We bond sputtering targets to their backing plates with indium, which melts at 157 °C, for our own production and for customers. We need a long electric hot table on which the two are heated, wetted, joined and left to cool under weights.

1. Take flat backing plates up to 2,700 x 900 mm on one working face, 700 to 850 mm above the floor.
2. Hold any set temperature up to 180 °C, even within ±5 °C over the backing plate after soaking. From cold it must be ready within 75 minutes.
3. Let each quarter of the length be switched and set by itself for short targets, each with an independent over-temperature cut-off.
4. Carry 450 kg, spread over the face, with no more than 0.3 mm of sag in any metre.
5. Run from our 380 V three-phase supply with neutral and earth, 50 Hz, through a 63 A five-pole IEC 60309-2 connector. Provide a 220 V, 10 A outlet for a hand-held soldering iron.
6. Stop the heating when the electrical enclosure is opened, and let the supply be locked off.
7. Catch indium that runs off any side, and let it be recovered without tools. Surfaces it touches must stand molten indium and isopropanol.
8. Keep people who lean on the table off its hot edge.
9. Roll into place by hand, then stand level with its wheels unloaded on a floor uneven by up to 8 mm.
10. Fit a floor space of 3.6 x 1.5 m with all controls, doors shut, and weigh no more than 900 kg empty.
11. Let heaters and temperature sensors be replaced on site without lifting off the working face.

We expect to order 20 a year. This is a mid-priced production tool: repair and even heat matter more than the lowest price, but we won't pay for tooling.

---

**1. What the bond asks of the table**

The face must stay flat, even and in one piece while it goes from 20 °C to soldering heat. I design for 200 °C and 500 kg, a margin over the 180 °C and 450 kg asked. The cases that matter are a fully loaded table on its jacks, the growth of a 3 m plate, and one heated quarter beside cold ones.

**2. One aluminium plate, not four**

Four separate plates would stop heat from leaking between zones, but a 2,700 mm backing plate would bridge their seams, where solder runs through and steps appear. I use one plate of 6061-T6, 3,000 x 1,020 x 50 mm. It leaves 150 mm at each end and 60 mm at each side of the largest backing plate, where the face is cooler.

- Mass: 3.0 x 1.02 x 0.05 m x 2,700 kg/m³ = 413 kg before drilling. The same plate in steel is about 1,200 kg, past the limit for the whole table.
- The price is that a single heated zone warms its neighbours.

**3. Heaters that draw out to the front**

Flat heaters clamped underneath could only be changed by taking out insulation and supports. Bores along the length would have to reach 1,500 mm from each end, with the inner zones' leads passing the outer heaters. I bore across the width instead: 48 holes of 12.3 mm, 1,008 mm deep, on the plate's middle plane at a pitch of 62.5 mm. Each takes a screw-in cartridge heater of 12 x 1,000 mm.

- Power: 46 x 500 W + 2 x 900 W = 24.8 kW. The 900 W heaters are the first and last, where the plate's ends lose more. All are wound closer at front and rear for the same reason.
- Heat-up to 180 °C without losses: 413 kg x 900 J/kgK x 160 K / 24,800 W = 40 minutes. With losses I estimate 55 minutes to 200 °C.
- Mean sheath loading: 500 W / (π x 1.2 x 100 cm) = 1.3 W/cm². The air gap in the bore still makes the sheath hotter than the plate, by an estimated 65 K, and 115 K at the end heaters.

Each zone has twelve heaters, four to a phase in star. Two thermocouples per zone, one for control and one for the cut-off, screw in from below and end 15 mm under the face.

**4. Letting 3 m of aluminium grow**

From a fixed point near the middle, the farthest support moves 23.6e-6 x 180 K x 1,445 mm = 6.1 mm. If both ends of an M12 stud were held, even over 92 mm, the bending stress would be 3Edδ/L² = 3 x 205,000 x 10 x 6.1 / 92², over 4,000 MPa. So the plate must slide.

It stands on 21 studs. Each carries a stainless sleeve that rests through a mica washer on a slotted steel lug.

- Eighteen lugs leave 12.5 mm each way lengthwise and 5 mm crosswise.
- One lug near the middle holds the plate lengthwise. Two at the ends of the centre row hold it crosswise.
- Turning a sleeve on its M12 thread raises the plate 1.75 mm a turn, which levels the face. A keeper nut locks it and leaves the lug 2 mm of play.

**5. A welded frame with a gap for the cabinet**

Two mitred rectangles of 50.8 x 3 mm square tube, 2,940 x 1,000 mm, are joined by 11 posts. The top front rail spans 1,608 mm clear over the cabinet, its softest place. The plate helps here: its EI is 69,000 x 1,020 x 50³/12 = 7.3e11 N mm², 17 times that of one rail. Bridging 963 mm between the rows with centre posts, it sags 5wL⁴/384EI = 0.025 mm under 500 kg. What the lugs and frame add must be measured.

Three 20 mm layers of ceramic fibre board lie in a steel pan between frame and plate.

**6. Wheels to move on, pads to stand on**

Four levelling casters, rated 500 kg each, have a pad on an M16 screw that lifts the wheel up to 12 mm clear. At full load each pad takes 1,250 kg x 9.81 / 4 = 3.1 kN. Two M24 feet at mid-length, with 12 mm of travel up and down, support the base between the casters.

**7. Terminals that travel with the plate**

Leads fixed to the frame would be dragged as the plate grows. The terminal tray therefore hangs on the plate's front edge by 11 shoulder screws. The middle one locates it. The others run in slots with 6.5 mm each way, against at most 5.3 mm of growth at the last screw. A stainless cover with a 5° slope sheds solder forward.

**8. Catching indium round the plate**

Four removable 304 troughs, 136 mm wide, surround the plate. Their outer rims stand 26 mm below the face, so a backing plate slides on over them. Wing nuts hold them. The front trough is tipped to pass under the terminal tray.

**9. Switchgear under the table**

The cabinet is 1,600 x 420 x 270 mm. Set in front of the trough, at a handier height, it would make the table 1,272 + 270 = 1,542 mm deep, past the 1,500 mm allowed. An upright cabinet at one end would fit, but obstruct loading there and lengthen the heater feeds. It goes under the front edge, but that leaves the controls too low: the selectors are 252 mm above the floor and the isolator 470 mm, where IEC 60204-1 asks for at least 600 mm. All hand controls must move up, into a slim box at one end, where 388 mm of the floor space is left.

Both doors have interlocks in series with the contactors' control supply. The isolator takes a padlock. The busiest phase carries 4 x 9.1 + 10 = 46.4 A.

**Making, at 20 a year**

- Frame: sawn tube and laser-cut plate, welded and painted. No tooling is needed.
- Plate: stress-relieved after roughing, milled and tapped on a portal mill, then gun-drilled.
- Cabinet: laser-cut and folded DC01, welded and powder coated.
- Troughs, tray and cover: laser-cut and folded 304, passivated.
- Sleeves and foot bosses: turned from bar.
- Bought: heaters, thermocouples, casters, feet, ceramic blocks, switchgear, instruments, lock and fan.

**Assembly**

1. Weld and paint the frame with lugs, brackets and pan. Fit casters, feet and insulation.
2. Fit studs, sleeves and mica washers to the plate. Hoist it on by four eye bolts, level it and lock the sleeves.
3. Fit sensors from below, then the terminal tray and heaters from the front.
4. Wire the cabinet on the bench, slide it in from the end and bolt it from below.
5. Draw the feeds through their conduits, connect them and fit cover and tape.
6. Set on the troughs. Test earths, interlocks, trips and each zone, then map the face.

**Check against the brief**

1. Face: met, 3,000 x 1,020 mm at 760 mm, and within the height limits over the whole jack travel.
2. Temperature, evenness and heat-up: to be tested, the last also with a backing plate and target on, as the 55 minutes are for the bare face.
3. Separate quarters and cut-offs: met as circuits, though two zones share each cut-off unit, on a channel and sensor of their own. Each zone must get its own unit, two more, all in the new control box, as they are reset by hand. How far one zone warms the next is to be tested.
4. Load and sag: designed for 500 kg; sag to be tested, above all over the cabinet.
5. Supply and outlet: met, 46.4 A of 63 A.
6. Heating stops with either door open, and the isolator locks off: met. The cabinet's back and the terminal cover are held by screws and have no switch. Each needs one in series with the doors'; the cover's must stand a heat still to be measured. Breakers, fan and iron outlet stay live until the isolator is off, and the inlet until it is unplugged.
7. Indium: met along all four sides, without tools. Neighbouring troughs stand 1.5 mm apart and the outer corners between them are open, so a splash there can reach the floor. The long troughs must run the full 3,212 mm, with lips over the gaps; the troughs then lift off in a set order. Long contact of indium with the bare aluminium is to be tested. Cold isopropanol doesn't harm 304, aluminium or polyimide, but its vapour is flammable and sinks towards the fan-aired cabinet, whose contacts spark. I must ask the buyer how much is used and how hot the table then is; the cabinet must be sealed and cooled without outside air, or the vapour drawn off, to suit.
8. Leaning: the rims stand 126 mm from the plate's long edges and 106 mm from its ends when cold, but only 76 mm from the front cover, which also gets hot. The open corners have no rim, and an arm laid over a rim still meets the face, 26 mm higher. Not met. A rail above the face must go round all sides and corners and fold down for loading, leaving the doors, troughs and heaters free to come out; its distance and own heat have to be worked out, then tested.
9. Levelling: met, 12 mm of jacking for 8 mm of floor. Moving: possible on a smooth, flat floor only, and the push that 750 kg needs there is still to be measured; fully raised, the pads clear it by 3 mm and the middle feet by 7 mm, so a sill or an 8 mm hump can catch them. Casters and middle feet must draw up more than 8 mm clear and still jack more than 8 mm; taller casters would raise the face.
10. Space and mass: met without the new rail, 3,212 x 1,272 mm and an estimated 750 kg. The rail, up or folded, and the raised controls must keep within the 3.6 x 1.5 m too, and the table must be weighed with all its new parts against the 900 kg.
11. Replacement: met in layout, with the face left in place. Drawing a heater needs about 1.1 m free in front, with the front trough and terminal cover off. Whether it still slides out of its blind bore after long heating is to be tested.
12. Price: not costed; it has to be worked out for 20 a year before release. Nothing needs dedicated tooling.

The model that follows doesn't have these new cut-offs, switches, troughs, rail, casters, feet, raised controls and vapour protection yet, and I won't release it until it has them all.

design.py (build123d, millimetres) builds the pieces and their assembly, and ends with product, the parts list, where each made piece names the folder of its shop programs. Its other words: bodies: what moves as one, the first standing still; joins: how the copies of a body hold; joints: a tree, each at 0 in the pose drawn; stops: copies that meet at the end of a range; loops: pins that close a linkage; followers: pushed along until they touch; order: each copy with the way it comes from, and how far; show: about six seconds of the product at work; along: threaded on before the wire is fixed; carries: the load of its use; yearly: how many are made in a year; spec: the ratings, loads, sizes and flows of such a product; drives: what moves each axis; tools: tool points with their payload; harnesses: wires and cables with their ends, holds and runs, cut to length. Part 1 of 5:

FILE: design.py
"""Four-zone target bonding heating platform: 3000 x 1020, 24.8 kW, 380 V three-phase."""

import math
from functools import cache
from typing import NamedTuple

from build123d import *


SIDES, FOUR = (-1, 1), range(1, 5)
ON = (Align.CENTER, Align.CENTER, Align.MIN)
UNDER = (Align.CENTER, Align.CENTER, Align.MAX)
UP, DOWN, FRONT, BACK, LEFT, RIGHT = [0, 0, 1], [0, 0, -1], [0, -1, 0], [0, 1, 0], [-1, 0, 0], [1, 0, 0]

# Stock and threads
SHEET, THICK_SHEET, LUG_T = 1.52, 3.04, 7.94
BEND_R, WALL_R, LONG_R = SHEET, 2.5, 4.5  # inside radii of small folds, cabinet walls and long folds
RELIEF, CORNER_SEAM, CORNER_R = 0.5, 0.2, 4
TUBE, TUBE_WALL, TUBE_R = 50.8, 3, 5
PITCH = {4: 0.7, 5: 0.8, 6: 1, 8: 1.25, 10: 1.5, 12: 1.75, 16: 2, 20: 1.5, 22: 1.5, 24: 3}
CORE = {4: 3.3, 5: 4.2, 6: 5, 8: 6.8, 12: 10.2, 16: 14}
CLEAR = {3: 3.1, 4: 4.5, 5: 5.5, 6: 6.6, 8: 9, 10: 11, 20: 20.5}
HEXAGON = {4: 7, 5: 8, 6: 10, 8: 13, 10: 16, 12: 18, 20: 24, 24: 36}
NUT_H = {4: 3.2, 5: 4.7, 6: 5.2, 8: 6.8, 10: 8.4, 12: 10.8, 20: 5, 24: 12}
WASHER = {4: (4.3, 9, 0.8), 6: (6.4, 12, 1.6), 10: (10.5, 20, 2)}
WIDE_WASHER, PLATE_WASHER = {6: (6.4, 18, 1.6), 8: (8.4, 23, 4)}, {8: (9, 28, 3), 12: (13.5, 44, 4)}
TOOTHED_WASHER, CONICAL_WASHER = {4: (4.3, 8, 0.5), 6: (6.4, 11, 0.7)}, (6.4, 14, 1.5)
STUD_COLLAR, STUD_COLLAR_D = 2, {4: 11, 6: 13, 8: 13}
CLINCH = {4: (5.4, 7.9), 5: (6.4, 8.7)}
FAN_LUG, EARTH_LUG, BOND_LUG, RING_LUG_T = (4, 18, 2), (6, 22, 3), (6, 28, 4.5), 0.8  # screw, length and barrel radius

# Frame
FRAME_L, FRAME_W, FRAME_Z, POST_L = 2940, 1000, 110, 428
DECK_Z = FRAME_Z + TUBE
FRAME_TOP = DECK_Z + POST_L + TUBE
LOW_Z, HIGH_Z = FRAME_Z + TUBE / 2, FRAME_TOP - TUBE / 2
END_X, RAIL_Y = (FRAME_L - TUBE) / 2, (FRAME_W - TUBE) / 2
BAY = END_X / 3
CROSS_L, CASTER_RAIL_L, CASTER_RAIL_Y = FRAME_W - 2 * TUBE, BAY - TUBE, 300
WELD_VENT, WELD_VENT_END = 4, 80

# Casters and middle feet
CASTER_X, CASTER_Y, CASTER_HOLES = 1340, 387, 70
CASTER_PLATE, CASTER_PLATE_SHIFT = (174, 170), 12
CASTER_H, CASTER_FLANGE, CASTER_STUD_L = FRAME_Z - LUG_T, 10, 50
WHEEL_D, WHEEL_W, WHEEL_X, WHEEL_LIFT, PAD_X = 65, 30, 57, 5, -16  # the table stands on its pads, with the wheels off the floor
WHEEL_Z = WHEEL_LIFT + WHEEL_D / 2
PAD_THREAD, PAD_TRAVEL, PAD_NUT, SPINDLE_END = 16, (-7, 8), (12, 60), 22  # a pad jacks its wheel by 12 at most
CASTER_WINDOW, CASTER_CROWN = (37, 70), 87
CASTER_HEADINGS = (108, -8, 135, 170)
FOOT_Y, FOOT_D, FOOT_THREAD, FOOT_H, FOOT_SHOULDER, FOOT_TRAVEL = 425, 75, 24, 145, 32, 12
FOOT_RIM, FOOT_DOME = 7, 22
BOSS_D, BOSS_H, BOSS_COLLAR, BOSS_HOLE, BOSS_CHAMFER = 35, 36, (40, 2), 35.5, 1

# Hot plate
PLATE_L, PLATE_W, PLATE_T, PLATE_CHAMFER, TOP = 3000, 1020, 50, 1, 760
PLATE_Z, PLATE_FRONT = TOP - PLATE_T, -PLATE_W / 2
ZONES = 4
ZONE_L = PLATE_L / ZONES
ZONE_X = [(k - 1.5) * ZONE_L for k in range(ZONES)]
M5_HOLE, M6_HOLE, EYE_HOLE = ((5, 10), (CORE[5], 14)), ((6, 14), (CORE[6], 18)), ((16, 34), (CORE[16], 42))

# Screw-in cartridge heaters, 220 V 500 W each, in bores drilled from the front edge; a group of four to each phase of a zone
# The edges lose more heat, so each coil is wound closer in its front and rear thirds, and the heater at each end of the plate has 900 W
GROUP_HEATERS, GROUP_PITCH = 4, ZONE_L / 3
HEATER_PITCH, HEATER_Z = GROUP_PITCH / GROUP_HEATERS, PLATE_Z + PLATE_T / 2
GROUP_X = [x + k * GROUP_PITCH for x in ZONE_X for k in (-1, 0, 1)]
HEATER_X = [x + (k - 1.5) * HEATER_PITCH for x in GROUP_X for k in range(GROUP_HEATERS)]
HEATER_D, HEATER_L, HEATER_COLLAR, HEATER_HEAD = 12, 1000, (19, 2), (19, 8)
PLUG_D, PLUG_PITCH, PLUG_L = 16, 1.5, 12
HEATER_HOLE = ((PLUG_D, PLUG_L + 3), (PLUG_D - PLUG_PITCH, PLUG_L + 7), (HEATER_D + 0.3, HEATER_L + 8))
PLATE_EARTH_X, LIFT_EYE_X = (5 * HEATER_PITCH, 9 * HEATER_PITCH), 13 * HEATER_PITCH  # between the bores

# A control and a limit thermocouple in the middle of each zone, with their hexagons below the pan, and a tray for their cables
SENSOR_DEPTH, SENSOR_NECK, SENSOR_TAIL, SENSOR_PASSAGE, WELL_Y = 35, (10, 87), 105, 32, (0, 50)
WELLS = [(x, y) for y in WELL_Y for x in ZONE_X]
WELL_HOLE = ((8, 13), (CORE[8], 18), (5, SENSOR_DEPTH))
SENSOR_TRAY, SENSOR_TRAY_Z = (1150, 46, 22), 505
TIE_X, TIE_SLOT, TIE_BRIDGE = [160 * k for k in range(-3, 4)], (8, 3), 5  # each cable tie goes round a bridge between two slots

# Supports: the middle one holds the plate lengthwise, the two ends of the centre row crosswise, and the others are free both ways
STUD_OFFSET, STUD_Y, STUD_BEHIND_CABINET, STUD_L, STUD_DEPTH = 75, 380, -170, 147, 24
STUD_HOLE = ((12, STUD_DEPTH + 3), (CORE[12], STUD_DEPTH + 9))
LUG, LUG_R, LUG_Z, MICA = (85, 60), 10, 610, (20.2, 50, 3)
LUG_TOP = LUG_Z + LUG_T
SLEEVE_D, SLEEVE_PLAY, SLEEVE_CHAMFER, SLEEVE_FLANGE, TOMMY_HOLE, TOMMY_HOLES = 20, 0.5, 2, (50, 10), (5, 8), 6
LUG_PLAY = 2  # between the washers: a thick, painted lug that is welded a little askew still slides
SLEEVE_L = LUG_T + MICA[2] + LUG_PLAY
SLIDE_SLOT, GUIDE_W = (45, 30), SLEEVE_D + SLEEVE_PLAY
SUPPORTS = [(k, -1 if k in (-1, 2, 3) else 1, y) for k in range(-3, 4) for y in (-STUD_Y if abs(k) > 1 else STUD_BEHIND_CABINET, 0, STUD_Y)]
STUDS = [(k * BAY + way * STUD_OFFSET, y) for k, way, y in SUPPORTS]

# Insulation pan
PAN_H, STUD_PASSAGE = PLATE_Z - 6 - FRAME_TOP, 64
BOARD, BOARD_LAYERS, BOARD_SLOT = (976, 984, 20), 3, 24
CONDUIT_X, CONDUIT_Y, CONDUIT_Z = (-425, -175, 175, 425), -402, 689
CONDUIT_D, CONDUIT_WALL, CONDUIT_R, CONDUIT_RUN, CONDUIT_DROP = 19.05, 1.5, 48, 101, 98
CONDUIT_HOLE, CONDUIT_SHIFT, CONDUIT_COLLAR = 19.5, 6, (40, 4.76)
LINER_BORE, LINER_ENDS = 14.6, (22, 13)  # how far the sleeving stands out below and in front

# Terminal duct along the front edge; it hangs on the plate, and rises and falls with it
DUCT_W, DUCT_Z, COVER_H, COVER_SLOPE, COVER_INSET = 50, 662, 86, 5, 1
DUCT_FRONT, COVER_L = PLATE_FRONT - DUCT_W, PLATE_L - 2 * (COVER_INSET + SHEET)
EDGE_SLOT, EDGE_LIP, EDGE_SEAL, COVER_ENTRY = (13, 6), 5, 8, 7  # the cover's edge slides on a sponge strip in a slot of the plate
COVER_END_GAP, GASKET_T, GASKET_NIP = 0.5, 6, 1
TAPE_T, TAPE_LAP, TAPE_SPAN, TAPE_W, TAPE_TURN = 0.3, 10, 20, 38, 20

# Under the cover: a tray whose slotted ears slide on shoulder screws, with one ceramic block to each group of heaters
TRAY_L, TRAY_BACK, TRAY_LIP, TRAY_HOLE, TRAY_Y = COVER_L - 2 * GASKET_T - 1, 62, 27, 25, DUCT_FRONT + (DUCT_W + SHEET) / 2
TRAY_EAR, TRAY_SLOT, TRAY_SCREW_X = (30, 20), (20, 7.5), [GROUP_PITCH * k for k in range(-5, 6)]
SHOULDER, SHOULDER_HEAD, SHOULDER_THREAD = (7, 1.7), (11, 2.7), 7  # DIN 923, M5
TRAY_DRAIN, TRAY_EARTH_Y = 6, PLATE_FRONT - 14
COVER_SCREW_X, COVER_SCREW_Z = [450 * k for k in range(-3, 4)], 680
BLOCK_W, BLOCK_HOLES, BLOCK_EAR, BLOCK_PITCH, BLOCK_Y = 20, 68, 4.5, 9, PLATE_FRONT - 23
BLOCK_TIERS, BLOCK_CROWN = ((46, 14), (32, 34), (18, 44)), 6  # length and height of the entries for the feed, the outer and the inner heaters
TRAY_FLOOR, FEED_LANE_Y = DUCT_Z + SHEET, BLOCK_Y - 16

# Troughs
TROUGH_Z, TROUGH_W, TROUGH_OUTER, TROUGH_INNER, CAP_H, RIM_R = 624, 136, 110, 35, 102, 3
LONG_TROUGH_L, END_TROUGH_L = PLATE_L + 16, FRAME_W - 6
BRACKET_L, BRACKET_TOE, BRACKET_HEEL, BRACKET_H, BRACKET_TIP = 120, 20, 28, 25, 15
BRACKET_SLOT, TROUGH_DRAW = 18, 15
TROUGH_STUD_Y, TROUGH_STUD_L, LONG_BRACKET_X, END_BRACKET_X = 85, 20, 1360, 300
TROUGH_KEY = 15  # one stud stands out of step, so that a trough seats only the right way round
LONG_BRACKETS = (-LONG_BRACKET_X - TROUGH_KEY, 0, LONG_BRACKET_X)
END_BRACKETS = (-END_BRACKET_X - TROUGH_KEY, END_BRACKET_X)

# Cabinet
CAB_W, CAB_H, CAB_D, BORDER, CAB_PLAY = 1600, 420, 270, 30, 4
CAB_FRONT, CAB_Z = -FRAME_W / 2, DECK_Z + CAB_H / 2
CAB_BACK, CAB_TOP, SIDE_H = CAB_FRONT + CAB_D, DECK_Z + CAB_H, CAB_H - 2 * SHEET
REBATE, REBATE_LIP, BACK_FLANGE, EAR_SLIT, SEAL = 22, 15, 22, 2, (10, 6)
OPENING, REBATE_BACK = (CAB_W - 2 * BORDER, CAB_H - 2 * BORDER), CAB_FRONT + REBATE + SHEET
CAB_BOLT_Y, CAB_BOLT_HOLE, ACCESS_HOLE = (-420, -290), 14, 26
BACK_SCREW_X, BACK_SCREW_EDGE = [300 * (k - 2.5) for k in range(6)], 13.5
BACK_SCREWS = [(x, s * (CAB_H / 2 - BACK_SCREW_EDGE)) for s in SIDES for x in BACK_SCREW_X] + [(s * (CAB_W / 2 - BACK_SCREW_EDGE), 0) for s in SIDES]
MULLION_W, LOCK_GRIP = 40, 40
MULLION_BACK = LOCK_GRIP - THICK_SHEET
KEEPER_H, KEEPER_REACH, KEEPER_NECK, RAMP_W, RAMP_L, RAMP_ANGLE, RAMP_TOP = 30, 36, 6, 14, 24, 8, 2
JAMB_PLATE, JAMB_STRIP = (150, SIDE_H), 42
FAN_Y, FAN_Z, FAN, FAN_BORE, FAN_T, FAN_FLANGE, FAN_HOLES, GUARD_WIRE = CAB_FRONT + CAB_D / 2, 485, 120, 114, 38, 4, 105, 1.6
FAN_SOCKET, FAN_TAB, FAN_TAB_PITCH = (3, 18, 8), (6, 2.8, 0.5), 8  # two tabs 2.8 x 0.5 to IEC 61210

# Cable entries, supply inlet, isolator and air filter
GROMMET_D, GLAND_Z, SENSOR_GLAND_X, EARTH_GLAND_X = 20, 544, -693, 486
INLET_Y, INLET_Z, INLET_BORE, INLET_HOLES, INLET_FLANGE, INLET_DEPTH = -300, 470, 62, 80, 6, 35
SHROUD, SHROUD_KEY, PIN_CIRCLE, PIN_D, EARTH_PIN_D, PILOT_PIN_D = (61.5, 69.5, 67), (8, 6), 36.5, 8, 10, 6  # IEC 60309-2, 63 A
ISOLATOR_Y, ISOLATOR_PLATE, ISOLATOR_HOLES, ISOLATOR_DEPTH, ISOLATOR_COLLAR, ISOLATOR_PITCH = -400, 88, 68, 62, 14, 12
VENT_Z, VENT_SLOT, VENT_PITCH, VENT_COUNT = 280, (60, 6), (11, 66), (11, 2)
FILTER, FILTER_T, FILTER_HOLES, FILTER_WINDOW, FILTER_BASE, FILTER_WALL = 148, 10, 138, 126, 6, 2
FILTER_GRIP, GRILLE_SKIRT, GRILLE_WALL, GRILLE_BARB = 2.5, 14, 1.5, 0.5

# Doors
DOOR_GAP, MEETING_GAP, DOOR_SWING = 3, 4, 120
DOOR_W, DOOR_H = (OPENING[0] - MEETING_GAP) / 2 - DOOR_GAP, OPENING[1] - 2 * DOOR_GAP
DOOR_X, DOOR_BACK = (DOOR_W + MEETING_GAP) / 2, CAB_FRONT + SHEET
LIP_L, LIP_W, MULLION_SEAL, STOP_T = 320, 32, (8, 3.5), 2.28
DOOR_FLANGE = REBATE + SHEET - STOP_T - THICK_SHEET
HINGE_X, HINGE_OUT, HINGE_Z, HINGE_L, HINGE_D = (OPENING[0] - DOOR_GAP) / 2, 5, 119, 50, 9

# Door stays: an arm turns under the roof, and its bush runs in a slotted rail on the door, whose end stops the swing
STAY_PIVOT, STAY_L, STAY_W, STAY_Z = (250, 53), 475, 22, 529  # the pivot lies so far inward and back from the hinge
STAY_BUSH, STAY_FLANGE, STAY_SLOT = (10, 3.6), (15, 1.5), 10.3
STAY_RAIL, STAY_TRACK, STAY_MARGIN, STAY_OVERRUN, STAY_HANGER = (34, 18), 20, 14, 3, (70, 42)
STAY_RAIL_Z, HANGER_Z = STAY_Z - (STAY_BUSH[1] + THICK_SHEET) / 2, STAY_Z + STAY_BUSH[1]
STAY_X, STAY_Y = HINGE_X - STAY_PIVOT[0], CAB_FRONT - HINGE_OUT + STAY_PIVOT[1]

# Door fittings as (x, z). Cut-outs 45 x 92 to IEC 61554, holes 22.3 to IEC 60947-5-1
CUTOUT, OPERATOR_HOLE, METER_HOLE, METER_STUDS = (45, 92), 22.3, 66, 32
ZONE_PITCH, OPERATOR_PITCH, METER_PITCH, LEGEND_T = 165, 49, 117, 1
CONTROLLERS = [(-DOOR_X + (k - 1.5) * ZONE_PITCH, 373) for k in range(ZONES)]
LIMITERS = [(-DOOR_X + s * ZONE_PITCH, 494) for s in SIDES]
SELECTORS, STARTS, STOPS = ([(x + k * OPERATOR_PITCH, 252) for x, _ in CONTROLLERS] for k in (-1, 0, 1))
METERS = [(DOOR_X + (k - 1.5) * METER_PITCH, 448) for k in range(ZONES)]
LAMP, SOCKET, SOCKET_HOLES, SOCKET_ENTRY = (DOOR_X, 315), (603, 328), 60, (16, 6)
LOCK, LOCK_HOLES = (50, CAB_Z), 50
CAM_L, CAM_W, CAM_T = 28, 18, 4
RATING, RATING_PLATE, RATING_HOLES = (169, 264), (145, 98, 0.76), (133, 86)
SIGN_SIDE, SHOCK_SIGN, HEAT_SIGN = 126, (478, 248), (0, 662)
CASE_DEPTH, OPERATOR_D, OPERATOR_DEPTH, METER_DEPTH, BUTTON_TRAVEL, DISPLAY_UP = 75, 20, 60, 40, 4, 16
SCREW_PITCH, SCREW_ROW, SCREW_H, METER_POST = 13, CUTOUT[0] / 4, 2, 8  # terminals behind the instruments
DIAL_Z, GLASS_Z = 6.3, 8.5  # of an ammeter
CONTACT_X, CONTACT_FLAT, CONTACT_DEPTH, BARREL_L = 3.5, 8, 48, 16  # the two wire entries of an operator
HEADERS = {5.08: (-20, (31, 15.5, 8)), 3.81: (20, (24, 11.5, 6))}  # a limit controller's two plug sockets, by pitch: place and size

# Behind the doors: wiring ducts, earth studs and an interlock switch for each door
DOOR_TRUNK_L, DOOR_TRUNK_Z, DOOR_SLOTS, DOOR_STUD_X, DOOR_STUD_L = 612, {-1: 295, 1: 275}, ZONE_PITCH / 10, (-280, 0, 280), 10
DOOR_EARTH, ROOF_EARTH, FRAME_EARTH_Y, EARTH_STUD_L = (DOOR_X + ZONE_PITCH, 215), (612, -345), -100, 15
EARTH_GRIP, PLATE_LUG_SEAT, FAN_EARTH = RING_LUG_T + WASHER[6][2] + TOOTHED_WASHER[6][2], TOOTHED_WASHER[6][2] + WASHER[6][2], (54.5, 38)
INTERLOCK, INTERLOCK_X, INTERLOCK_Y, INTERLOCK_Z, INTERLOCK_HOLES, INTERLOCK_TRAVEL = (16, 60, 30), (-216, 270), -450, 230, 20, 6
INTERLOCK_ANGLE, INTERLOCK_GLAND, PLUNGER_D, PLUNGER_GUIDE = (40, 30, 85), (12, 10), 8, 26

# Switchgear on the mounting plate, placed by x with its poles in line with the ducts' slots
PANEL, PANEL_Z, STANDOFF_H, STANDOFF_D, STANDOFF_PITCH = (1420, 346, 2.28), 359, 20, 8.7, (685, 254)
PANEL_Y = CAB_BACK - STANDOFF_H - PANEL[2]
POLE, RELAY_POLE, STRIP_PITCH, END_CLAMP = 18, 28, 9, 9
GEAR_X = [14 * POLE * (k - 1.5) for k in range(ZONES)]
BREAKER_X, CT_X = [x - 3 * POLE for x in GEAR_X], [x + 2.5 * POLE for x in GEAR_X]
SENSOR_STRIP, CONTROL_STRIP, METER_STRIP = (-621, 4), (-522, 7), (225, 4)  # middle, and width in poles
FEED_BLOCK, SOCKET_BREAKER, FUSE, MAIN_BREAKER = (477, 4), (531, 2), (558, 1), (630, 7)
DIN_Z, DIN_L, DIN_H, DIN_SCREW_X = 290, 1410, 7.5, [320 * k for k in range(-2, 3)]
GEAR_H, END_CLAMP_H, CONTACTOR_DEPTH, HOLD_BLOCK = 82, 46, 76, (48, 20)
REAR, MIDDLE, FORE, ENTRY_DEPTH = 16, 40, 66, 4  # wire entries stand at three depths from the plate, and so do the bundles in its ducts
TIER_PITCH, TIER_STEP = 12, 8  # of the stepped terminals, whose lowest tier lies at the rear
TRUNK_L, TRUNK_W, TRUNK_H, DOOR_TRUNK_H, TRUNK_FLOOR, TRUNK_WALL, TRUNK_SLOT, LID_BARB = 1332, 30, 80, 60, 2, 1.5, (13, 8), 0.5
TRUNK_GAPS = ((FEED_BLOCK[0], 1), (MAIN_BREAKER[0] - 1.5 * POLE, 3))  # so many fingers are broken out where the 16 mm2 wires pass
LOW_TRUNK_Z, HIGH_TRUNK_Z = 203, 394
FIXING_SLOT = 3  # between the centres of each slot in the floor of rail and ducts
SINK_Z, SINK, SINK_FOOT, SINK_HOLES = 470, (130, 110, 50), 4, (100, 98)
SINK_BASE, SINK_FIN, SINK_FIN_PITCH, SINK_FINS = (84, 8), (3, 30), 12, 6
RELAY, RELAY_BODY, RELAY_HOLES, RELAY_BASE = (105, 75, 30), 80, (92, 48), 4
FEED_TERMINALS, FEED_TERMINALS_Z, FEED_TERMINALS_HOLES = (18, 30, 26), 454, 52
FEED_TERMINALS_X = [x + math.copysign(5 * POLE, x) for x in GEAR_X]
EARTH_BAR, EARTH_BAR_Z, EARTH_BAR_W, EARTH_BAR_HOLES = (558, 9), 503, 12, 186

# Wire entries for 16, 6, 2.5 and 0.75 mm2, and the sleeved bundle of thermocouple cables
MAINS_D, TAP_D, POWER_D, CONTROL_D, SENSOR_BUNDLE_D = 7.5, 6, 4.5, 3.5, 11

# Cable clips. Each door's loom arches from a clip on the door to one on the cabinet's back
CLIP_W, CLIP_BAND, CLIP_EAR, POST_D, POST_H, POST_THREAD = 12, 1.5, 11, 8, 30, 6
LOOM_X, LOOM_RISE, LOOM_BORE, LOOM_LOOP = 725, 45, {-1: 18, 1: 16}, {-1: 400, 1: 370}
RISER_CLIP_Z, MAINS_CLIP_Z, SENSOR_CLIP_Z, FAN_CLIP_Z, ROOF_CLIP_Y, FLOOR_CLIP_Y = 390, 432, 460, (360, 240), -372, -358
FEED_CLIPS = ((230, 8), (490, 10), (720, 8), (1000, 8), (1230, 8))  # x and bore in each half of the terminal duct


def fitted(x, z, y=CAB_FRONT):
    """The place of something on an upright face that looks to the front."""
    return Location((x, y, z), (90, 0, 0))


def grid(x_pitch, y_pitch):
    return [(i * x_pitch / 2, j * y_pitch / 2) for i in SIDES for j in SIDES]


def folded(points, radius=BEND_R, thick=SHEET):
    """Section of folded sheet about its middle line."""
    with BuildSketch() as section:
        with BuildLine():
            FilletPolyline(*points, radius=radius + thick / 2)
        trace(line_width=thick)
    return section.sketch


def channel(width, left, right, thick=SHEET):
    x = (width - thick) / 2
    return [(-x, left), (-x, thick / 2), (x, thick / 2), (x, right)]


def folded_pan(length, width, height, radius=BEND_R):
    """Four walls that meet edge to edge above a relief at each corner."""
    gap = radius + SHEET + RELIEF
    with BuildPart() as pan:
        for plane, along, across in ((Plane.YZ, length, width), (Plane.XZ, width, length)):
            extrude(plane * folded(channel(across, height, height), radius), along / 2 - gap, both=True)
            with BuildSketch(plane):
                with Locations((0, (height + gap + SHEET) / 2)), GridLocations(across - SHEET, 0, 2, 1):
                    Rectangle(SHEET, height - gap - SHEET)
            extrude(amount=along / 2 - SHEET - CORNER_SEAM, both=True)
    return pan.part


# ---------------------------------------------------------------- standard parts


def make_washer(bore, outside, thick):
    with BuildPart() as washer:
        Cylinder(outside / 2, thick, align=ON)
        Hole(bore / 2)
    return washer.part


def make_toothed_washer(d):
    with BuildPart() as washer:
        add(make_washer(*TOOTHED_WASHER[d]))
        with PolarLocations(TOOTHED_WASHER[d][1] / 2, 8):
            Box(0.4 * d, d / 4, 2, mode=Mode.SUBTRACT)
    return washer.part


def hexagon(flats, height):
    with BuildPart() as prism:
        Cylinder(flats * 0.58, height, align=ON)
        chamfer(prism.edges().filter_by(GeomType.CIRCLE), flats * 0.07)
        with BuildSketch():
            RegularPolygon(flats / 2, 6, major_radius=False)
        extrude(amount=height, mode=Mode.INTERSECT)
    return prism.part


@cache
def make_nut(d):
    with BuildPart() as nut:
        add(hexagon(HEXAGON[d], NUT_H[d]))
        Hole(d / 2)
    return nut.part


def make_bolt(d, length):
    with BuildPart() as bolt:
        add(hexagon(HEXAGON[d], {6: 4, 8: 5.3}[d]))
        Cylinder(d / 2, length, align=UNDER)
    return bolt.part


@cache
def make_pan_screw(d, length):
    head, height = {4: (8, 3.1), 5: (9.5, 3.7), 6: (12, 4.6)}[d]
    with BuildPart() as screw:
        Cylinder(head / 2, height, align=ON)
        fillet(screw.edges().sort_by(Axis.Z)[-1], height * 0.55)
        Cylinder(d / 2, length, align=UNDER)
        with BuildSketch(Plane.XY.offset(height)):
            Rectangle(d, d / 5)
            Rectangle(d / 5, d)
        extrude(amount=-height / 2, mode=Mode.SUBTRACT)
    return screw.part


def make_shoulder_screw():
    with BuildPart() as screw:
        Cylinder(SHOULDER_HEAD[0] / 2, SHOULDER_HEAD[1], align=ON)
        fillet(screw.edges().sort_by(Axis.Z)[-1], 0.6)
        Cylinder(SHOULDER[0] / 2, SHOULDER[1], align=UNDER)
        Cylinder(2.5, SHOULDER[1] + SHOULDER_THREAD, align=UNDER)
        with Locations((0, 0, SHOULDER_HEAD[1])):
            Box(SHOULDER_HEAD[0], 1.2, 1.3, align=UNDER, mode=Mode.SUBTRACT)
    return screw.part


def make_rod(d, length):
    with BuildPart() as rod:
        Cylinder(d / 2, length, align=UNDER)
        chamfer(rod.edges().sort_by(Axis.Z)[0], 0.6)
    return rod.part


@cache
def make_clinch_nut(d):
    with BuildPart() as nut:
        Cylinder(CLINCH[d][0] / 2, 0.9, align=UNDER)
        Cylinder(CLINCH[d][1] / 2, 2, align=ON)
        Hole(d / 2)
    return nut.part


def make_weld_stud(d, length):
    with BuildPart() as stud:
        add(make_rod(d, length))
        Cylinder(STUD_COLLAR_D[d] / 2, STUD_COLLAR, align=UNDER)
    return stud.part


def make_wing_nut():
    with BuildPart() as nut:
        Cone(8, 6.4, 10.4, align=ON)
        with BuildSketch(Plane.XZ):
            Polygon((5, 3.7), (7.4, 3.7), (15.2, 9.6), (20, 18.4), (13.6, 20.8), (5, 10), align=None)
            mirror(about=Plane.YZ)
        extrude(amount=1.6, both=True)
        Hole(4)
    return nut.part


def make_rivet():
    grip = RATING_PLATE[2] + SHEET
    with BuildPart() as rivet:
        with BuildSketch(Plane.XZ):
            with BuildLine():
                RadiusArc((0, 1.8), (2.6, 0), 2.8)
                Polyline((2.6, 0), (1.5, 0), (1.5, -grip), (2.6, -grip))
                RadiusArc((2.6, -grip), (0, -grip - 1.8), 2.8)
                Line((0, -grip - 1.8), (0, 1.8))
            make_face()
        revolve(axis=Axis.Z)
    return rivet.part


# ---------------------------------------------------------------- frame


def square_tube(length):
    with BuildPart() as tube:
        with BuildSketch(Plane.YZ):
            RectangleRounded(TUBE, TUBE, TUBE_R)
            RectangleRounded(TUBE - 2 * TUBE_WALL, TUBE - 2 * TUBE_WALL, TUBE_R - TUBE_WALL, mode=Mode.SUBTRACT)
        extrude(amount=length / 2, both=True)
    return tube.part


def vented(tube, length):
    """A hole in the underside lets the air out as the ends are welded shut."""
    with BuildPart() as drilled:
        add(tube)
        with Locations((length / 2 - WELD_VENT_END, 0)):
            Cylinder(WELD_VENT / 2, TUBE, align=UNDER, mode=Mode.SUBTRACT)
    return drilled.part


def mitred_tube(length):
    """The long side looks to -y."""
    with BuildPart() as tube:
        add(square_tube(length + TUBE))
        for s in SIDES:
            split(bisect_by=Plane((s * (length - TUBE) / 2, 0, 0), z_dir=(-s, -1, 0)))
    return tube.part


def make_foot_bearer():
    with BuildPart() as bearer:
        add(square_tube(CROSS_L))
        with GridLocations(2 * FOOT_Y, 0, 2, 1):
            Cylinder(BOSS_HOLE / 2, TUBE, align=UNDER, mode=Mode.SUBTRACT)
    return bearer.part


def make_long_rail():
    return vented(mitred_tube(FRAME_L), BAY)


def make_end_rail():
    return mitred_tube(FRAME_W)


def make_cross_member():
    return vented(square_tube(CROSS_L), CROSS_L)


def make_cabinet_bearer():
    """The bolts float in its upper wall, and are reached through the lower one"""
    with BuildPart() as bearer:
        add(square_tube(CROSS_L))
        with Locations(*[(y, 0) for y in CAB_BOLT_Y]):
            Hole(CAB_BOLT_HOLE / 2)
            Cylinder(ACCESS_HOLE / 2, TUBE, align=UNDER, mode=Mode.SUBTRACT)
    return bearer.part


def make_caster_rail():
    return vented(square_tube(CASTER_RAIL_L), CASTER_RAIL_L)


def make_post():
    return vented(square_tube(POST_L), POST_L)


def make_caster_plate():
    with BuildPart() as plate:
        with BuildSketch():
            with Locations((CASTER_PLATE_SHIFT, 0)):
                RectangleRounded(*CASTER_PLATE, CORNER_R)
            with Locations(*grid(CASTER_HOLES, CASTER_HOLES)):
                Circle(CLEAR[10] / 2, mode=Mode.SUBTRACT)
        extrude(amount=LUG_T)
    return plate.part


def make_foot_boss():
    with BuildPart() as boss:
        Cylinder(BOSS_D / 2, BOSS_H, align=ON)
        chamfer(boss.edges().sort_by(Axis.Z)[-1], BOSS_CHAMFER)
        Cylinder(BOSS_COLLAR[0] / 2, BOSS_COLLAR[1], align=UNDER)
        Hole(FOOT_THREAD / 2)
    return boss.part


def support_lug(length, width, turn=0):
    with BuildPart() as lug:
        with BuildSketch() as outline:
            Rectangle(*LUG, align=(Align.MIN, Align.CENTER))
            fillet(outline.vertices().group_by(Axis.X)[-1], LUG_R)
            with Locations((STUD_OFFSET - TUBE / 2, 0)):
                SlotOverall(length, width, rotation=turn, mode=Mode.SUBTRACT)
        extrude(amount=LUG_T)
    return lug.part


def make_slide_lug():
    return support_lug(*SLIDE_SLOT)


def make_guide_lug():
    return support_lug(SLIDE_SLOT[0], GUIDE_W)


def make_fixed_lug():
    return support_lug(SLIDE_SLOT[1], GUIDE_W, 90)


def make_slide_sleeve():
    """Turned on its stud by a pin spanner, it levels the plate. The keeper nut locks it, and leaves the lug free between the washers."""
    with BuildPart() as sleeve:
        Cylinder(SLEEVE_D / 2, SLEEVE_L, align=UNDER)
        chamfer(sleeve.edges().sort_by(Axis.Z)[0], SLEEVE_CHAMFER)
        Cylinder(SLEEVE_FLANGE[0] / 2, SLEEVE_FLANGE[1], align=ON)
        Hole(6)
        with PolarLocations(SLEEVE_FLANGE[0] / 2, TOMMY_HOLES), Locations(Plane.YZ.shift_origin((0, 0, SLEEVE_FLANGE[1] / 2))):
            Hole(TOMMY_HOLE[0] / 2, TOMMY_HOLE[1])
    return sleeve.part


def bracket_section():
    half = THICK_SHEET / 2
    return [(half - BRACKET_HEEL, BRACKET_H), (half - BRACKET_HEEL, half), (BRACKET_TOE, half)]


def make_trough_bracket():
    """The slot's end stops the trough while its weight is still over the bracket, until it is tipped or lifted off. The seat is left bare, and earths it."""
    with BuildPart() as bracket:
        extrude(Plane.YZ * folded(bracket_section(), THICK_SHEET, THICK_SHEET), BRACKET_L / 2, both=True)
        with BuildSketch():
            with Locations((TROUGH_STUD_Y + (TROUGH_DRAW - BRACKET_L) / 2, 0)):
                SlotCenterToCenter(TROUGH_DRAW, BRACKET_SLOT)
        extrude(amount=THICK_SHEET, mode=Mode.SUBTRACT)
        with BuildSketch(Plane.XZ):
            Polygon((0, BRACKET_H), (BRACKET_L / 2, BRACKET_TIP), (BRACKET_L / 2, BRACKET_H), align=None)
        extrude(amount=BRACKET_HEEL, mode=Mode.SUBTRACT)
        tip = bracket.edges().group_by(Axis.X)[-1]
        fillet(tip.filter_by(lambda edge: math.isclose(edge.length, THICK_SHEET, abs_tol=0.01)), RIM_R)
    return bracket.part


def make_sensor_tray():
    length, width, height = SENSOR_TRAY
    with BuildPart() as tray:
        extrude(Plane.YZ * folded(channel(width, height, height), LONG_R), length / 2, both=True)
        with BuildSketch():
            with Locations(*[(x, 0) for x in TIE_X]), GridLocations(0, TIE_BRIDGE + TIE_SLOT[1], 1, 2):
                SlotOverall(*TIE_SLOT)
        extrude(amount=SHEET, mode=Mode.SUBTRACT)
    return tray.part


def make_insulation_pan():
    with BuildPart() as pan:
        add(folded_pan(FRAME_L, FRAME_W, PAN_H, LONG_R))
        with BuildSketch():
            with Locations(*STUDS):
                Circle(STUD_PASSAGE / 2)
            with Locations(*WELLS):
                Circle(SENSOR_PASSAGE / 2)
            with Locations(*[(x, CONDUIT_Y + CONDUIT_SHIFT / 2) for x in CONDUIT_X]):
                SlotCenterToCenter(CONDUIT_SHIFT, CONDUIT_HOLE, rotation=90)
        extrude(amount=SHEET, mode=Mode.SUBTRACT)
        with BuildSketch(Plane.XZ.offset(FRAME_W / 2)):
            with Locations(*[(x, CONDUIT_Z - FRAME_TOP) for x in CONDUIT_X]):
                Circle(CONDUIT_HOLE / 2)
        extrude(amount=-SHEET, mode=Mode.SUBTRACT)
    return pan.part


def elbow(outside, bore, below=0, ahead=0):
    with BuildPart() as tube:
        with BuildLine(Plane.YZ):
            FilletPolyline((0, -CONDUIT_DROP - below), (0, 0), (-CONDUIT_RUN - ahead, 0), radius=CONDUIT_R)
        with BuildSketch(Plane.XY.offset(-CONDUIT_DROP - below)):
            Circle(outside / 2)
            Circle(bore / 2, mode=Mode.SUBTRACT)
        sweep()
    return tube.part


def make_lead_conduit():
    return elbow(CONDUIT_D, CONDUIT_D - 2 * CONDUIT_WALL)


def make_conduit_collar():
    return make_washer(CONDUIT_D + 0.1, *CONDUIT_COLLAR)


def make_lead_sleeve():
    """Lines the conduit from the terminal duct to the inside of the cabinet."""
    return elbow(CONDUIT_D - 2 * CONDUIT_WALL, LINER_BORE, *LINER_ENDS)


def insulation_board(middle):
    with BuildPart() as board:
        with BuildSketch():
            Rectangle(*BOARD[:2])
            with Locations(*[(x - middle, y) for x, y in STUDS]):
                Circle(STUD_PASSAGE / 2, mode=Mode.SUBTRACT)
            with Locations(*[(x - middle, y) for x, y in WELLS]):
                Circle(SENSOR_PASSAGE / 2, mode=Mode.SUBTRACT)
            with Locations(*[(x - middle, CONDUIT_Y - CONDUIT_RUN) for x in CONDUIT_X]):
                SlotCenterToCenter(2 * CONDUIT_RUN, BOARD_SLOT, rotation=90, mode=Mode.SUBTRACT)
        extrude(amount=BOARD[2] / 2, both=True)
    return board.part


def make_middle_insulation():
    return insulation_board(0)


def make_end_insulation():
    return insulation_board(BOARD[0])


def make_caster_flange():
    with BuildPart() as flange:
        with BuildSketch(Plane.XY.offset(CASTER_H)):
            RectangleRounded(94, 94, 10)
            with Locations(*grid(CASTER_HOLES, CASTER_HOLES)):
                Circle(5, mode=Mode.SUBTRACT)
        extrude(amount=-CASTER_FLANGE)
        with Locations((0, 0, CASTER_CROWN)):
            Cylinder(34, CASTER_H - CASTER_CROWN, align=ON)
            Cylinder(8, 8, align=UNDER)
    return flange.part


def make_caster_housing():
    """A ring round the pad, half a wall above it, a nose with the spindle fast in it, and the wheel's fork."""
    sill, lintel = CASTER_WINDOW
    with BuildPart() as housing:
        with BuildSketch(Plane.XZ.shift_origin((PAD_X, 0, 0))) as wall:
            Polygon((0, 10), (46, 10), (53, 22), (53, sill), (48, sill), (45, CASTER_CROWN), (0, CASTER_CROWN), align=None)
            fillet(wall.vertices().group_by(Axis.X)[-1], 4)
        revolve(axis=Axis((PAD_X, 0, 0), (0, 0, 1)))
        with Locations((PAD_X, 0, sill)):
            Box(60, 120, lintel - sill, align=(Align.MAX, Align.CENTER, Align.MIN), mode=Mode.SUBTRACT)
        with BuildSketch(Plane((PAD_X, 0, lintel))):
            Polygon((0, 50), (-60, 50), (-60, -50), (0, -50), (-34, -8), (-34, 8), align=None)
        extrude(amount=CASTER_CROWN, mode=Mode.SUBTRACT)
        with BuildSketch(Plane.XZ) as fork:
            Polygon((0, 14), (78, 20), (78, 62), (48, 85), (0, 85), align=None)
            fillet(fork.vertices().filter_by_position(Axis.X, 40, 90), 16)
        extrude(amount=26, both=True)
        with BuildSketch(Plane.XZ):
            with Locations((WHEEL_X, WHEEL_Z)):
                Circle(WHEEL_D / 2 + 2)
        extrude(amount=WHEEL_W / 2 + 0.3, both=True, mode=Mode.SUBTRACT)
        with Locations((PAD_X, 0)):
            Cylinder(40, lintel, align=ON, mode=Mode.SUBTRACT)
        with Locations((PAD_X, 0, SPINDLE_END)):
            Cylinder(PAD_THREAD / 2, lintel - SPINDLE_END, align=ON)
        with Locations((0, 0, CASTER_CROWN)):
            Cylinder(8.05, 8.2, align=UNDER, mode=Mode.SUBTRACT)
        with Locations((WHEEL_X, 0, WHEEL_Z)):
            Cylinder(5, 56, rotation=(90, 0, 0))
    return housing.part


def make_caster_wheel():
    with BuildPart() as wheel:
        Cylinder(WHEEL_D / 2, WHEEL_W)
        fillet(wheel.edges().filter_by(GeomType.CIRCLE), 4)
        Hole(5.05)
    return wheel.part


def make_caster_pad():
    """Rubber pad on a long nut, with a scalloped thumbwheel to run it down and a hexagon to jack by."""
    floor, top = PAD_NUT
    with BuildPart() as pad:
        Cylinder(39, 24, align=ON)
        fillet(pad.edges().filter_by(GeomType.CIRCLE), 3)
        add(hexagon(24, top))
        with BuildSketch(Plane.XY.offset(CASTER_WINDOW[0] - 3)):
            Circle(38)
            with PolarLocations(42, 10):
                Circle(8, mode=Mode.SUBTRACT)
        extrude(amount=16)
        with Locations((0, 0, top)):
            Hole(PAD_THREAD / 2, top - floor)
    return pad.part


def make_levelling_foot():
    rim, stem = FOOT_D / 2, FOOT_THREAD / 2
    with BuildPart() as foot:
        with BuildSketch(Plane.XZ):
            with BuildLine():
                Polyline((rim, FOOT_RIM), (rim, 0), (0, 0), (0, FOOT_H), (stem, FOOT_H), (stem, FOOT_DOME), (stem + 4, FOOT_DOME))
                RadiusArc((stem + 4, FOOT_DOME), (rim, FOOT_RIM), rim)
            make_face()
        revolve(axis=Axis.Z)
        with Locations((0, 0, FOOT_DOME)):
            add(hexagon(27, FOOT_SHOULDER - FOOT_DOME))
    return foot.part


# ---------------------------------------------------------------- hot plate and heaters


def make_cartridge_heater():
    """Its plug holds it in the bore and earths its sheath; both leads leave by the head."""
    with BuildPart() as heater:
        Cylinder(HEATER_D / 2, HEATER_L, align=UNDER)
        chamfer(heater.edges().sort_by(Axis.Z)[0], 1)
        Cylinder(PLUG_D / 2, PLUG_L, align=UNDER)
        Cylinder(HEATER_COLLAR[0] / 2, HEATER_COLLAR[1], align=ON)
        with Locations((0, 0, HEATER_COLLAR[1])):
            add(hexagon(*HEATER_HEAD))
    return heater.part


def make_ring_lug(d, length, barrel):
    """The barrel points to -y."""
    with BuildPart() as lug:
        with BuildSketch():
            Circle(d)
            Rectangle(d, length - 6, align=(Align.CENTER, Align.MAX))
            Circle(WASHER[d][0] / 2, mode=Mode.SUBTRACT)
        extrude(amount=RING_LUG_T)
        with Locations((0, 4 - length, barrel)):
            Cylinder(barrel - 0.1, 8, rotation=(90, 0, 0))
    return lug.part


def blind_hole(*steps):
    """The room of a stepped hole along +z; each step is a diameter and the depth that it reaches."""
    starts = [0, *[depth for _, depth in steps]]
    with BuildPart() as hole:
        with BuildSketch(Plane.XZ):
            Polygon((0, 0), *[(d / 2, z) for (d, depth), start in zip(steps, starts) for z in (start, depth)], (0, starts[-1]), align=None)
        revolve(axis=Axis.Z)
    return hole.part


def in_edge(xs, side=-1):
    """Places half-way up a long edge of the plate, looking into it."""
    return [Location((x, side * PLATE_W / 2, PLATE_T / 2), (90 * side, 0, 0)) for x in xs]


def make_hot_plate():
    """Four M16 holes in the long edges take the eye bolts that it is hoisted by."""
    eyes = [place for s in SIDES for place in in_edge((-LIFT_EYE_X, LIFT_EYE_X), s)]
    with BuildPart() as plate:
        Box(PLATE_L, PLATE_W, PLATE_T, align=ON)
        chamfer(plate.edges().group_by(Axis.Z)[-1], PLATE_CHAMFER)
        with Locations((0, PLATE_FRONT, PLATE_T - EDGE_LIP)):
            Box(PLATE_L, *EDGE_SLOT, align=(Align.CENTER, Align.MIN, Align.MAX), mode=Mode.SUBTRACT)
        for places, steps in ((in_edge(HEATER_X), HEATER_HOLE), (in_edge(TRAY_SCREW_X), M5_HOLE), (in_edge(PLATE_EARTH_X), M6_HOLE),
                              (eyes, EYE_HOLE), (STUDS, STUD_HOLE), (WELLS, WELL_HOLE)):
            with Locations(*places):
                add(blind_hole(*steps), mode=Mode.SUBTRACT)
    return plate.part


def make_thermocouple():
    with BuildPart() as sensor:
        Cylinder(2.4, SENSOR_DEPTH, align=ON)
        Cylinder(4, 10, align=ON)
        Cylinder(SENSOR_NECK[0] / 2, SENSOR_NECK[1], align=UNDER)
        Cylinder(3, SENSOR_TAIL, align=UNDER)
        with Locations((0, 0, -SENSOR_NECK[1] - 8)):
            add(hexagon(13, 8))
    return sensor.part


def tray_section():
    return channel(DUCT_W - SHEET, TRAY_LIP, TRAY_BACK + TRAY_EAR[1])


def make_terminal_tray():
    """Its middle line lies on y = 0. The middle ear's round hole locates it, and the plate grows along the slots of the others."""
    with BuildPart() as tray:
        extrude(Plane.YZ * folded(tray_section(), LONG_R), TRAY_L / 2, both=True)
        with BuildSketch(Plane.XZ):
            with Locations((0, TRAY_BACK)):
                Rectangle(TRAY_L, TRAY_EAR[1], align=(Align.CENTER, Align.MIN))
            with Locations(*[(x, TRAY_BACK) for x in TRAY_SCREW_X]):
                RectangleRounded(TRAY_EAR[0], 2 * TRAY_EAR[1], CORNER_R, mode=Mode.SUBTRACT)
            with Locations((0, HEATER_Z - DUCT_Z)):
                Circle(TRAY_SLOT[1] / 2)
                with Locations(*[(x, 0) for x in TRAY_SCREW_X if x]):
                    SlotOverall(*TRAY_SLOT)
            with Locations(*[(x, CONDUIT_Z - DUCT_Z) for x in CONDUIT_X]):
                Circle(TRAY_HOLE / 2)
        extrude(amount=-DUCT_W, mode=Mode.SUBTRACT)
        with BuildSketch(Plane.XZ):
            with Locations(*[(x, COVER_SCREW_Z - DUCT_Z) for x in COVER_SCREW_X]):
                Circle(CLINCH[4][0] / 2)
        extrude(amount=DUCT_W, mode=Mode.SUBTRACT)
        with Locations(*[(nut.position.X, nut.position.Y - TRAY_Y) for nut in block_screws + clip_feet("Clip nut")]):
            Hole(CLINCH[4][0] / 2)
        with Locations(*[(x, 0) for x in TRAY_SCREW_X[::2]]):
            Hole(TRAY_DRAIN / 2)
    return tray.part


def cover_top(y, under=0):
    """A point of the top, which slopes, and sheds solder into the trough."""
    slope = math.radians(COVER_SLOPE)
    return y, COVER_H + y * math.tan(slope) - under / math.cos(slope)

def cover_section():
    half = SHEET / 2
    return [(half, 0), cover_top(half, half), cover_top(DUCT_W + COVER_ENTRY, half)]


def make_terminal_cover():
    with BuildPart() as cover:
        extrude(Plane.YZ * folded(cover_section(), LONG_R), COVER_L / 2, both=True)
        with Locations(*[fitted(x, COVER_SCREW_Z - DUCT_Z, 0) for x in COVER_SCREW_X]):
            Hole(CLEAR[4] / 2)
    return cover.part


def duct_outline(back, under=0):
    """The duct seen from its end, so far under the cover's outer face."""
    with BuildSketch() as outline:
        Polygon((under, 0), (back, 0), cover_top(back, under), cover_top(under, under), align=None)
        fillet(outline.vertices().group_by(Axis.X)[0].sort_by(Axis.Y)[-1], LONG_R + SHEET - under)
    return Plane.YZ * outline.sketch


def make_cover_end():
    with BuildPart() as end:
        extrude(duct_outline(DUCT_W - COVER_END_GAP), SHEET / 2, both=True)
    return end.part


def make_cover_gasket():
    """Silicone for 260 C. It lines the cover's end, and its edge presses on the plate, which slides past it."""
    with BuildPart() as gasket:
        extrude(duct_outline(DUCT_W + GASKET_NIP, SHEET), GASKET_T / 2, both=True)
    return gasket.part


def make_edge_seal():
    with BuildPart() as seal:
        Box(PLATE_L, EDGE_SEAL, EDGE_SLOT[1], align=(Align.CENTER, Align.MAX, Align.MAX))
    return seal.part


def make_ceramic_block():
    """Each of its two poles has an entry and a screw at both ends of every tier."""
    with BuildPart() as block:
        Box(BLOCK_HOLES + 12, 14, BLOCK_EAR, align=ON)
        with GridLocations(BLOCK_HOLES, 0, 2, 1):
            Hole(CLEAR[4] / 2)
        for length, z in BLOCK_TIERS:
            Box(length, BLOCK_W, z + BLOCK_CROWN, align=ON)
        for length, z in BLOCK_TIERS:
            with Locations((0, 0, z + BLOCK_CROWN)), GridLocations(length - 7, BLOCK_PITCH, 2, 2):
                Hole(2.5, 2)
            add(entries(length, [(s * BLOCK_PITCH / 2, z) for s in SIDES], POWER_D), rotation=(0, 0, 90), mode=Mode.SUBTRACT)
    return block.part


def make_seam_tape():
    """A flashing: it is stuck to the plate alone, and its free edge and turned-down ends slide over the cover."""
    back, face = DUCT_W + TAPE_LAP, TOP - DUCT_Z
    under = [(back, face), (DUCT_W, face), cover_top(DUCT_W - TAPE_SPAN), cover_top(back - TAPE_W)]
    over = [(y, z + TAPE_T) for y, z in under]
    with BuildPart() as tape:
        with BuildSketch(Plane.YZ):
            Polygon(*over, *under[::-1], align=None)
        extrude(amount=PLATE_L / 2)
        with BuildSketch(Plane.YZ.offset(PLATE_L / 2)):
            Polygon(*over, (back - TAPE_W, face - PLATE_T), (back, face - PLATE_T), align=None)
        extrude(amount=TAPE_T)
        mirror(about=Plane.YZ)
    return tape.part


def make_right_end_tape():
    """Masks the cover's end, and is turned over onto its top."""
    edges = LONG_R + SHEET, DUCT_W + TAPE_LAP - TAPE_W - TAPE_T
    with BuildPart() as tape:
        extrude(duct_outline(DUCT_W - COVER_END_GAP), TAPE_T)
        with BuildSketch(Plane.YZ.offset(TAPE_T)):
            Polygon(*[cover_top(y) for y in edges], *[cover_top(y, -TAPE_T) for y in edges[::-1]], align=None)
        extrude(amount=-TAPE_TURN)
    return tape.part


def make_left_end_tape():
    with BuildPart() as tape:
        mirror(make_right_end_tape(), about=Plane.YZ)
    return tape.part


# ---------------------------------------------------------------- troughs


def trough(length):
    """The high wall looks to -y."""
    with BuildPart() as gutter:
        extrude(Plane.YZ * folded(channel(TROUGH_W, TROUGH_OUTER, TROUGH_INNER), LONG_R), length / 2, both=True)
        fillet(gutter.edges().filter_by(Axis.Y).group_by(Axis.Z)[-1], RIM_R)
    return gutter.part


def make_long_trough():
    return trough(LONG_TROUGH_L)


def make_end_trough():
    return trough(END_TROUGH_L)


def make_trough_cap():
    with BuildPart() as cap:
        with BuildSketch(Plane.YZ) as outline:
            Polygon((-TROUGH_W / 2, 0), (TROUGH_W / 2, 0), (TROUGH_W / 2, TROUGH_INNER), (-TROUGH_W / 2, CAP_H), align=None)
            fillet(outline.vertices().group_by(Axis.Y)[0], LONG_R + SHEET)
        extrude(amount=SHEET / 2, both=True)
    return cap.part


# ---------------------------------------------------------------- cabinet


def wall_section(lip=True):
    """From the back flange to the door rebate, as (depth, way inward)."""
    half = SHEET / 2
    back, jamb = CAB_D - SHEET - half, BORDER - half
    rebate = [(REBATE + half, jamb), (REBATE + half, BORDER + REBATE_LIP)] if lip else [(REBATE - WALL_R - RELIEF, jamb)]
    return [(back, BACK_FLANGE), (back, half), (half, half), (half, jamb), *rebate]


def cabinet_deck(holes, d):
    """Its flanges butt against those of the sides, and its ears close their ends."""
    depth, gap, back_opening = CAB_D - SHEET, WALL_R + SHEET + RELIEF, CAB_W - 2 * BACK_FLANGE
    with BuildPart() as deck:
        with BuildSketch(Plane((0, depth / 2, 0))):
            RectangleRounded(CAB_W, depth, WALL_R + SHEET)
            for s, flange in zip(SIDES, (OPENING[0], back_opening)):
                with Locations((0, s * depth / 2)):
                    Rectangle(flange, 2 * gap, mode=Mode.SUBTRACT)
                    with GridLocations(flange + EAR_SLIT, 0, 2, 1):
                        SlotCenterToCenter(2 * gap, EAR_SLIT, rotation=90, mode=Mode.SUBTRACT)
        extrude(amount=SHEET)
        extrude(Plane.YZ * folded([*wall_section()[:2], (depth / 2, SHEET / 2)], WALL_R), back_opening / 2, both=True)
        extrude(Plane.YZ * folded(wall_section(lip=False), WALL_R), OPENING[0] / 2, both=True)
        extrude(Plane.YZ * folded(wall_section(), WALL_R), OPENING[0] / 2 - REBATE_LIP, both=True)
        with Locations(*holes):
            Hole(d / 2)
        with Locations(*[fitted(x, BACK_SCREW_EDGE, depth) for x in BACK_SCREW_X]):
            Cylinder(CLINCH[5][0] / 2, SHEET, align=ON, mode=Mode.SUBTRACT)
    return deck.part


def make_cabinet_floor():
    return cabinet_deck([(s * BAY, y - CAB_FRONT) for s in SIDES for y in CAB_BOLT_Y], CLEAR[8])


def make_cabinet_roof():
    return cabinet_deck([(x, CONDUIT_Y - CAB_FRONT) for x in CONDUIT_X], GROMMET_D)


def cabinet_side():
    """Lies on its outer face, with its height along x. The hinge jamb runs unbroken from floor to roof."""
    with BuildPart() as side:
        extrude(Plane.YZ * folded(wall_section(), WALL_R), SIDE_H / 2, both=True)
        with Locations(fitted(0, BACK_SCREW_EDGE, CAB_D - SHEET)):
            Cylinder(CLINCH[5][0] / 2, SHEET, align=ON, mode=Mode.SUBTRACT)
    return side.part


def make_jamb_plate():
    """Closes the hinge jamb into a box; its arms lap the rebates of roof and floor, and keep the door frame square."""
    with BuildPart() as plate:
        with BuildSketch():
            RectangleRounded(*JAMB_PLATE, CORNER_R, align=(Align.MIN, Align.CENTER))
            with Locations((JAMB_STRIP, 0)):
                RectangleRounded(JAMB_PLATE[0], JAMB_PLATE[1] - 2 * JAMB_STRIP, CORNER_R, align=(Align.MIN, Align.CENTER), mode=Mode.SUBTRACT)
        extrude(amount=THICK_SHEET)
    return plate.part


def make_left_side():
    with BuildPart() as side:
        add(cabinet_side())
        with Locations((CAB_Z - FAN_Z, CAB_D / 2)):
            Hole(FAN_BORE / 2)
            with Locations(*grid(FAN_HOLES, FAN_HOLES)):
                Hole(CLEAR[4] / 2)
    return side.part


def make_right_side():
    """Supply inlet, isolator and air slots"""
    with BuildPart() as side:
        add(cabinet_side())
        for y, holes in ((INLET_Y, INLET_HOLES), (ISOLATOR_Y, ISOLATOR_HOLES)):
            with Locations((INLET_Z - CAB_Z, y - CAB_FRONT)):
                Hole(INLET_BORE / 2)
                with Locations(*grid(holes, holes)):
                    Hole(CLEAR[5] / 2)
        with BuildSketch():
            with Locations((VENT_Z - CAB_Z, CAB_D / 2)):
                with GridLocations(*VENT_PITCH, *VENT_COUNT):
                    SlotOverall(*VENT_SLOT, rotation=90)
                with Locations(*grid(FILTER_HOLES, FILTER_HOLES)):
                    Circle(CLINCH[4][0] / 2)
        extrude(amount=SHEET, mode=Mode.SUBTRACT)
    return side.part


def make_filter_mat():
    return slab(FILTER, FILTER, FILTER_T, CORNER_R)


def snap_beads(root, tip, z):
    """A bead on each of two opposite walls, ramped both ways."""
    with BuildPart() as beads:
        with BuildSketch(Plane.XZ):
            Polygon((root, z - 1), (tip, z), (root, z + 1), align=None)
            mirror(about=Plane.YZ)
        extrude(amount=15, both=True)
    return beads.part
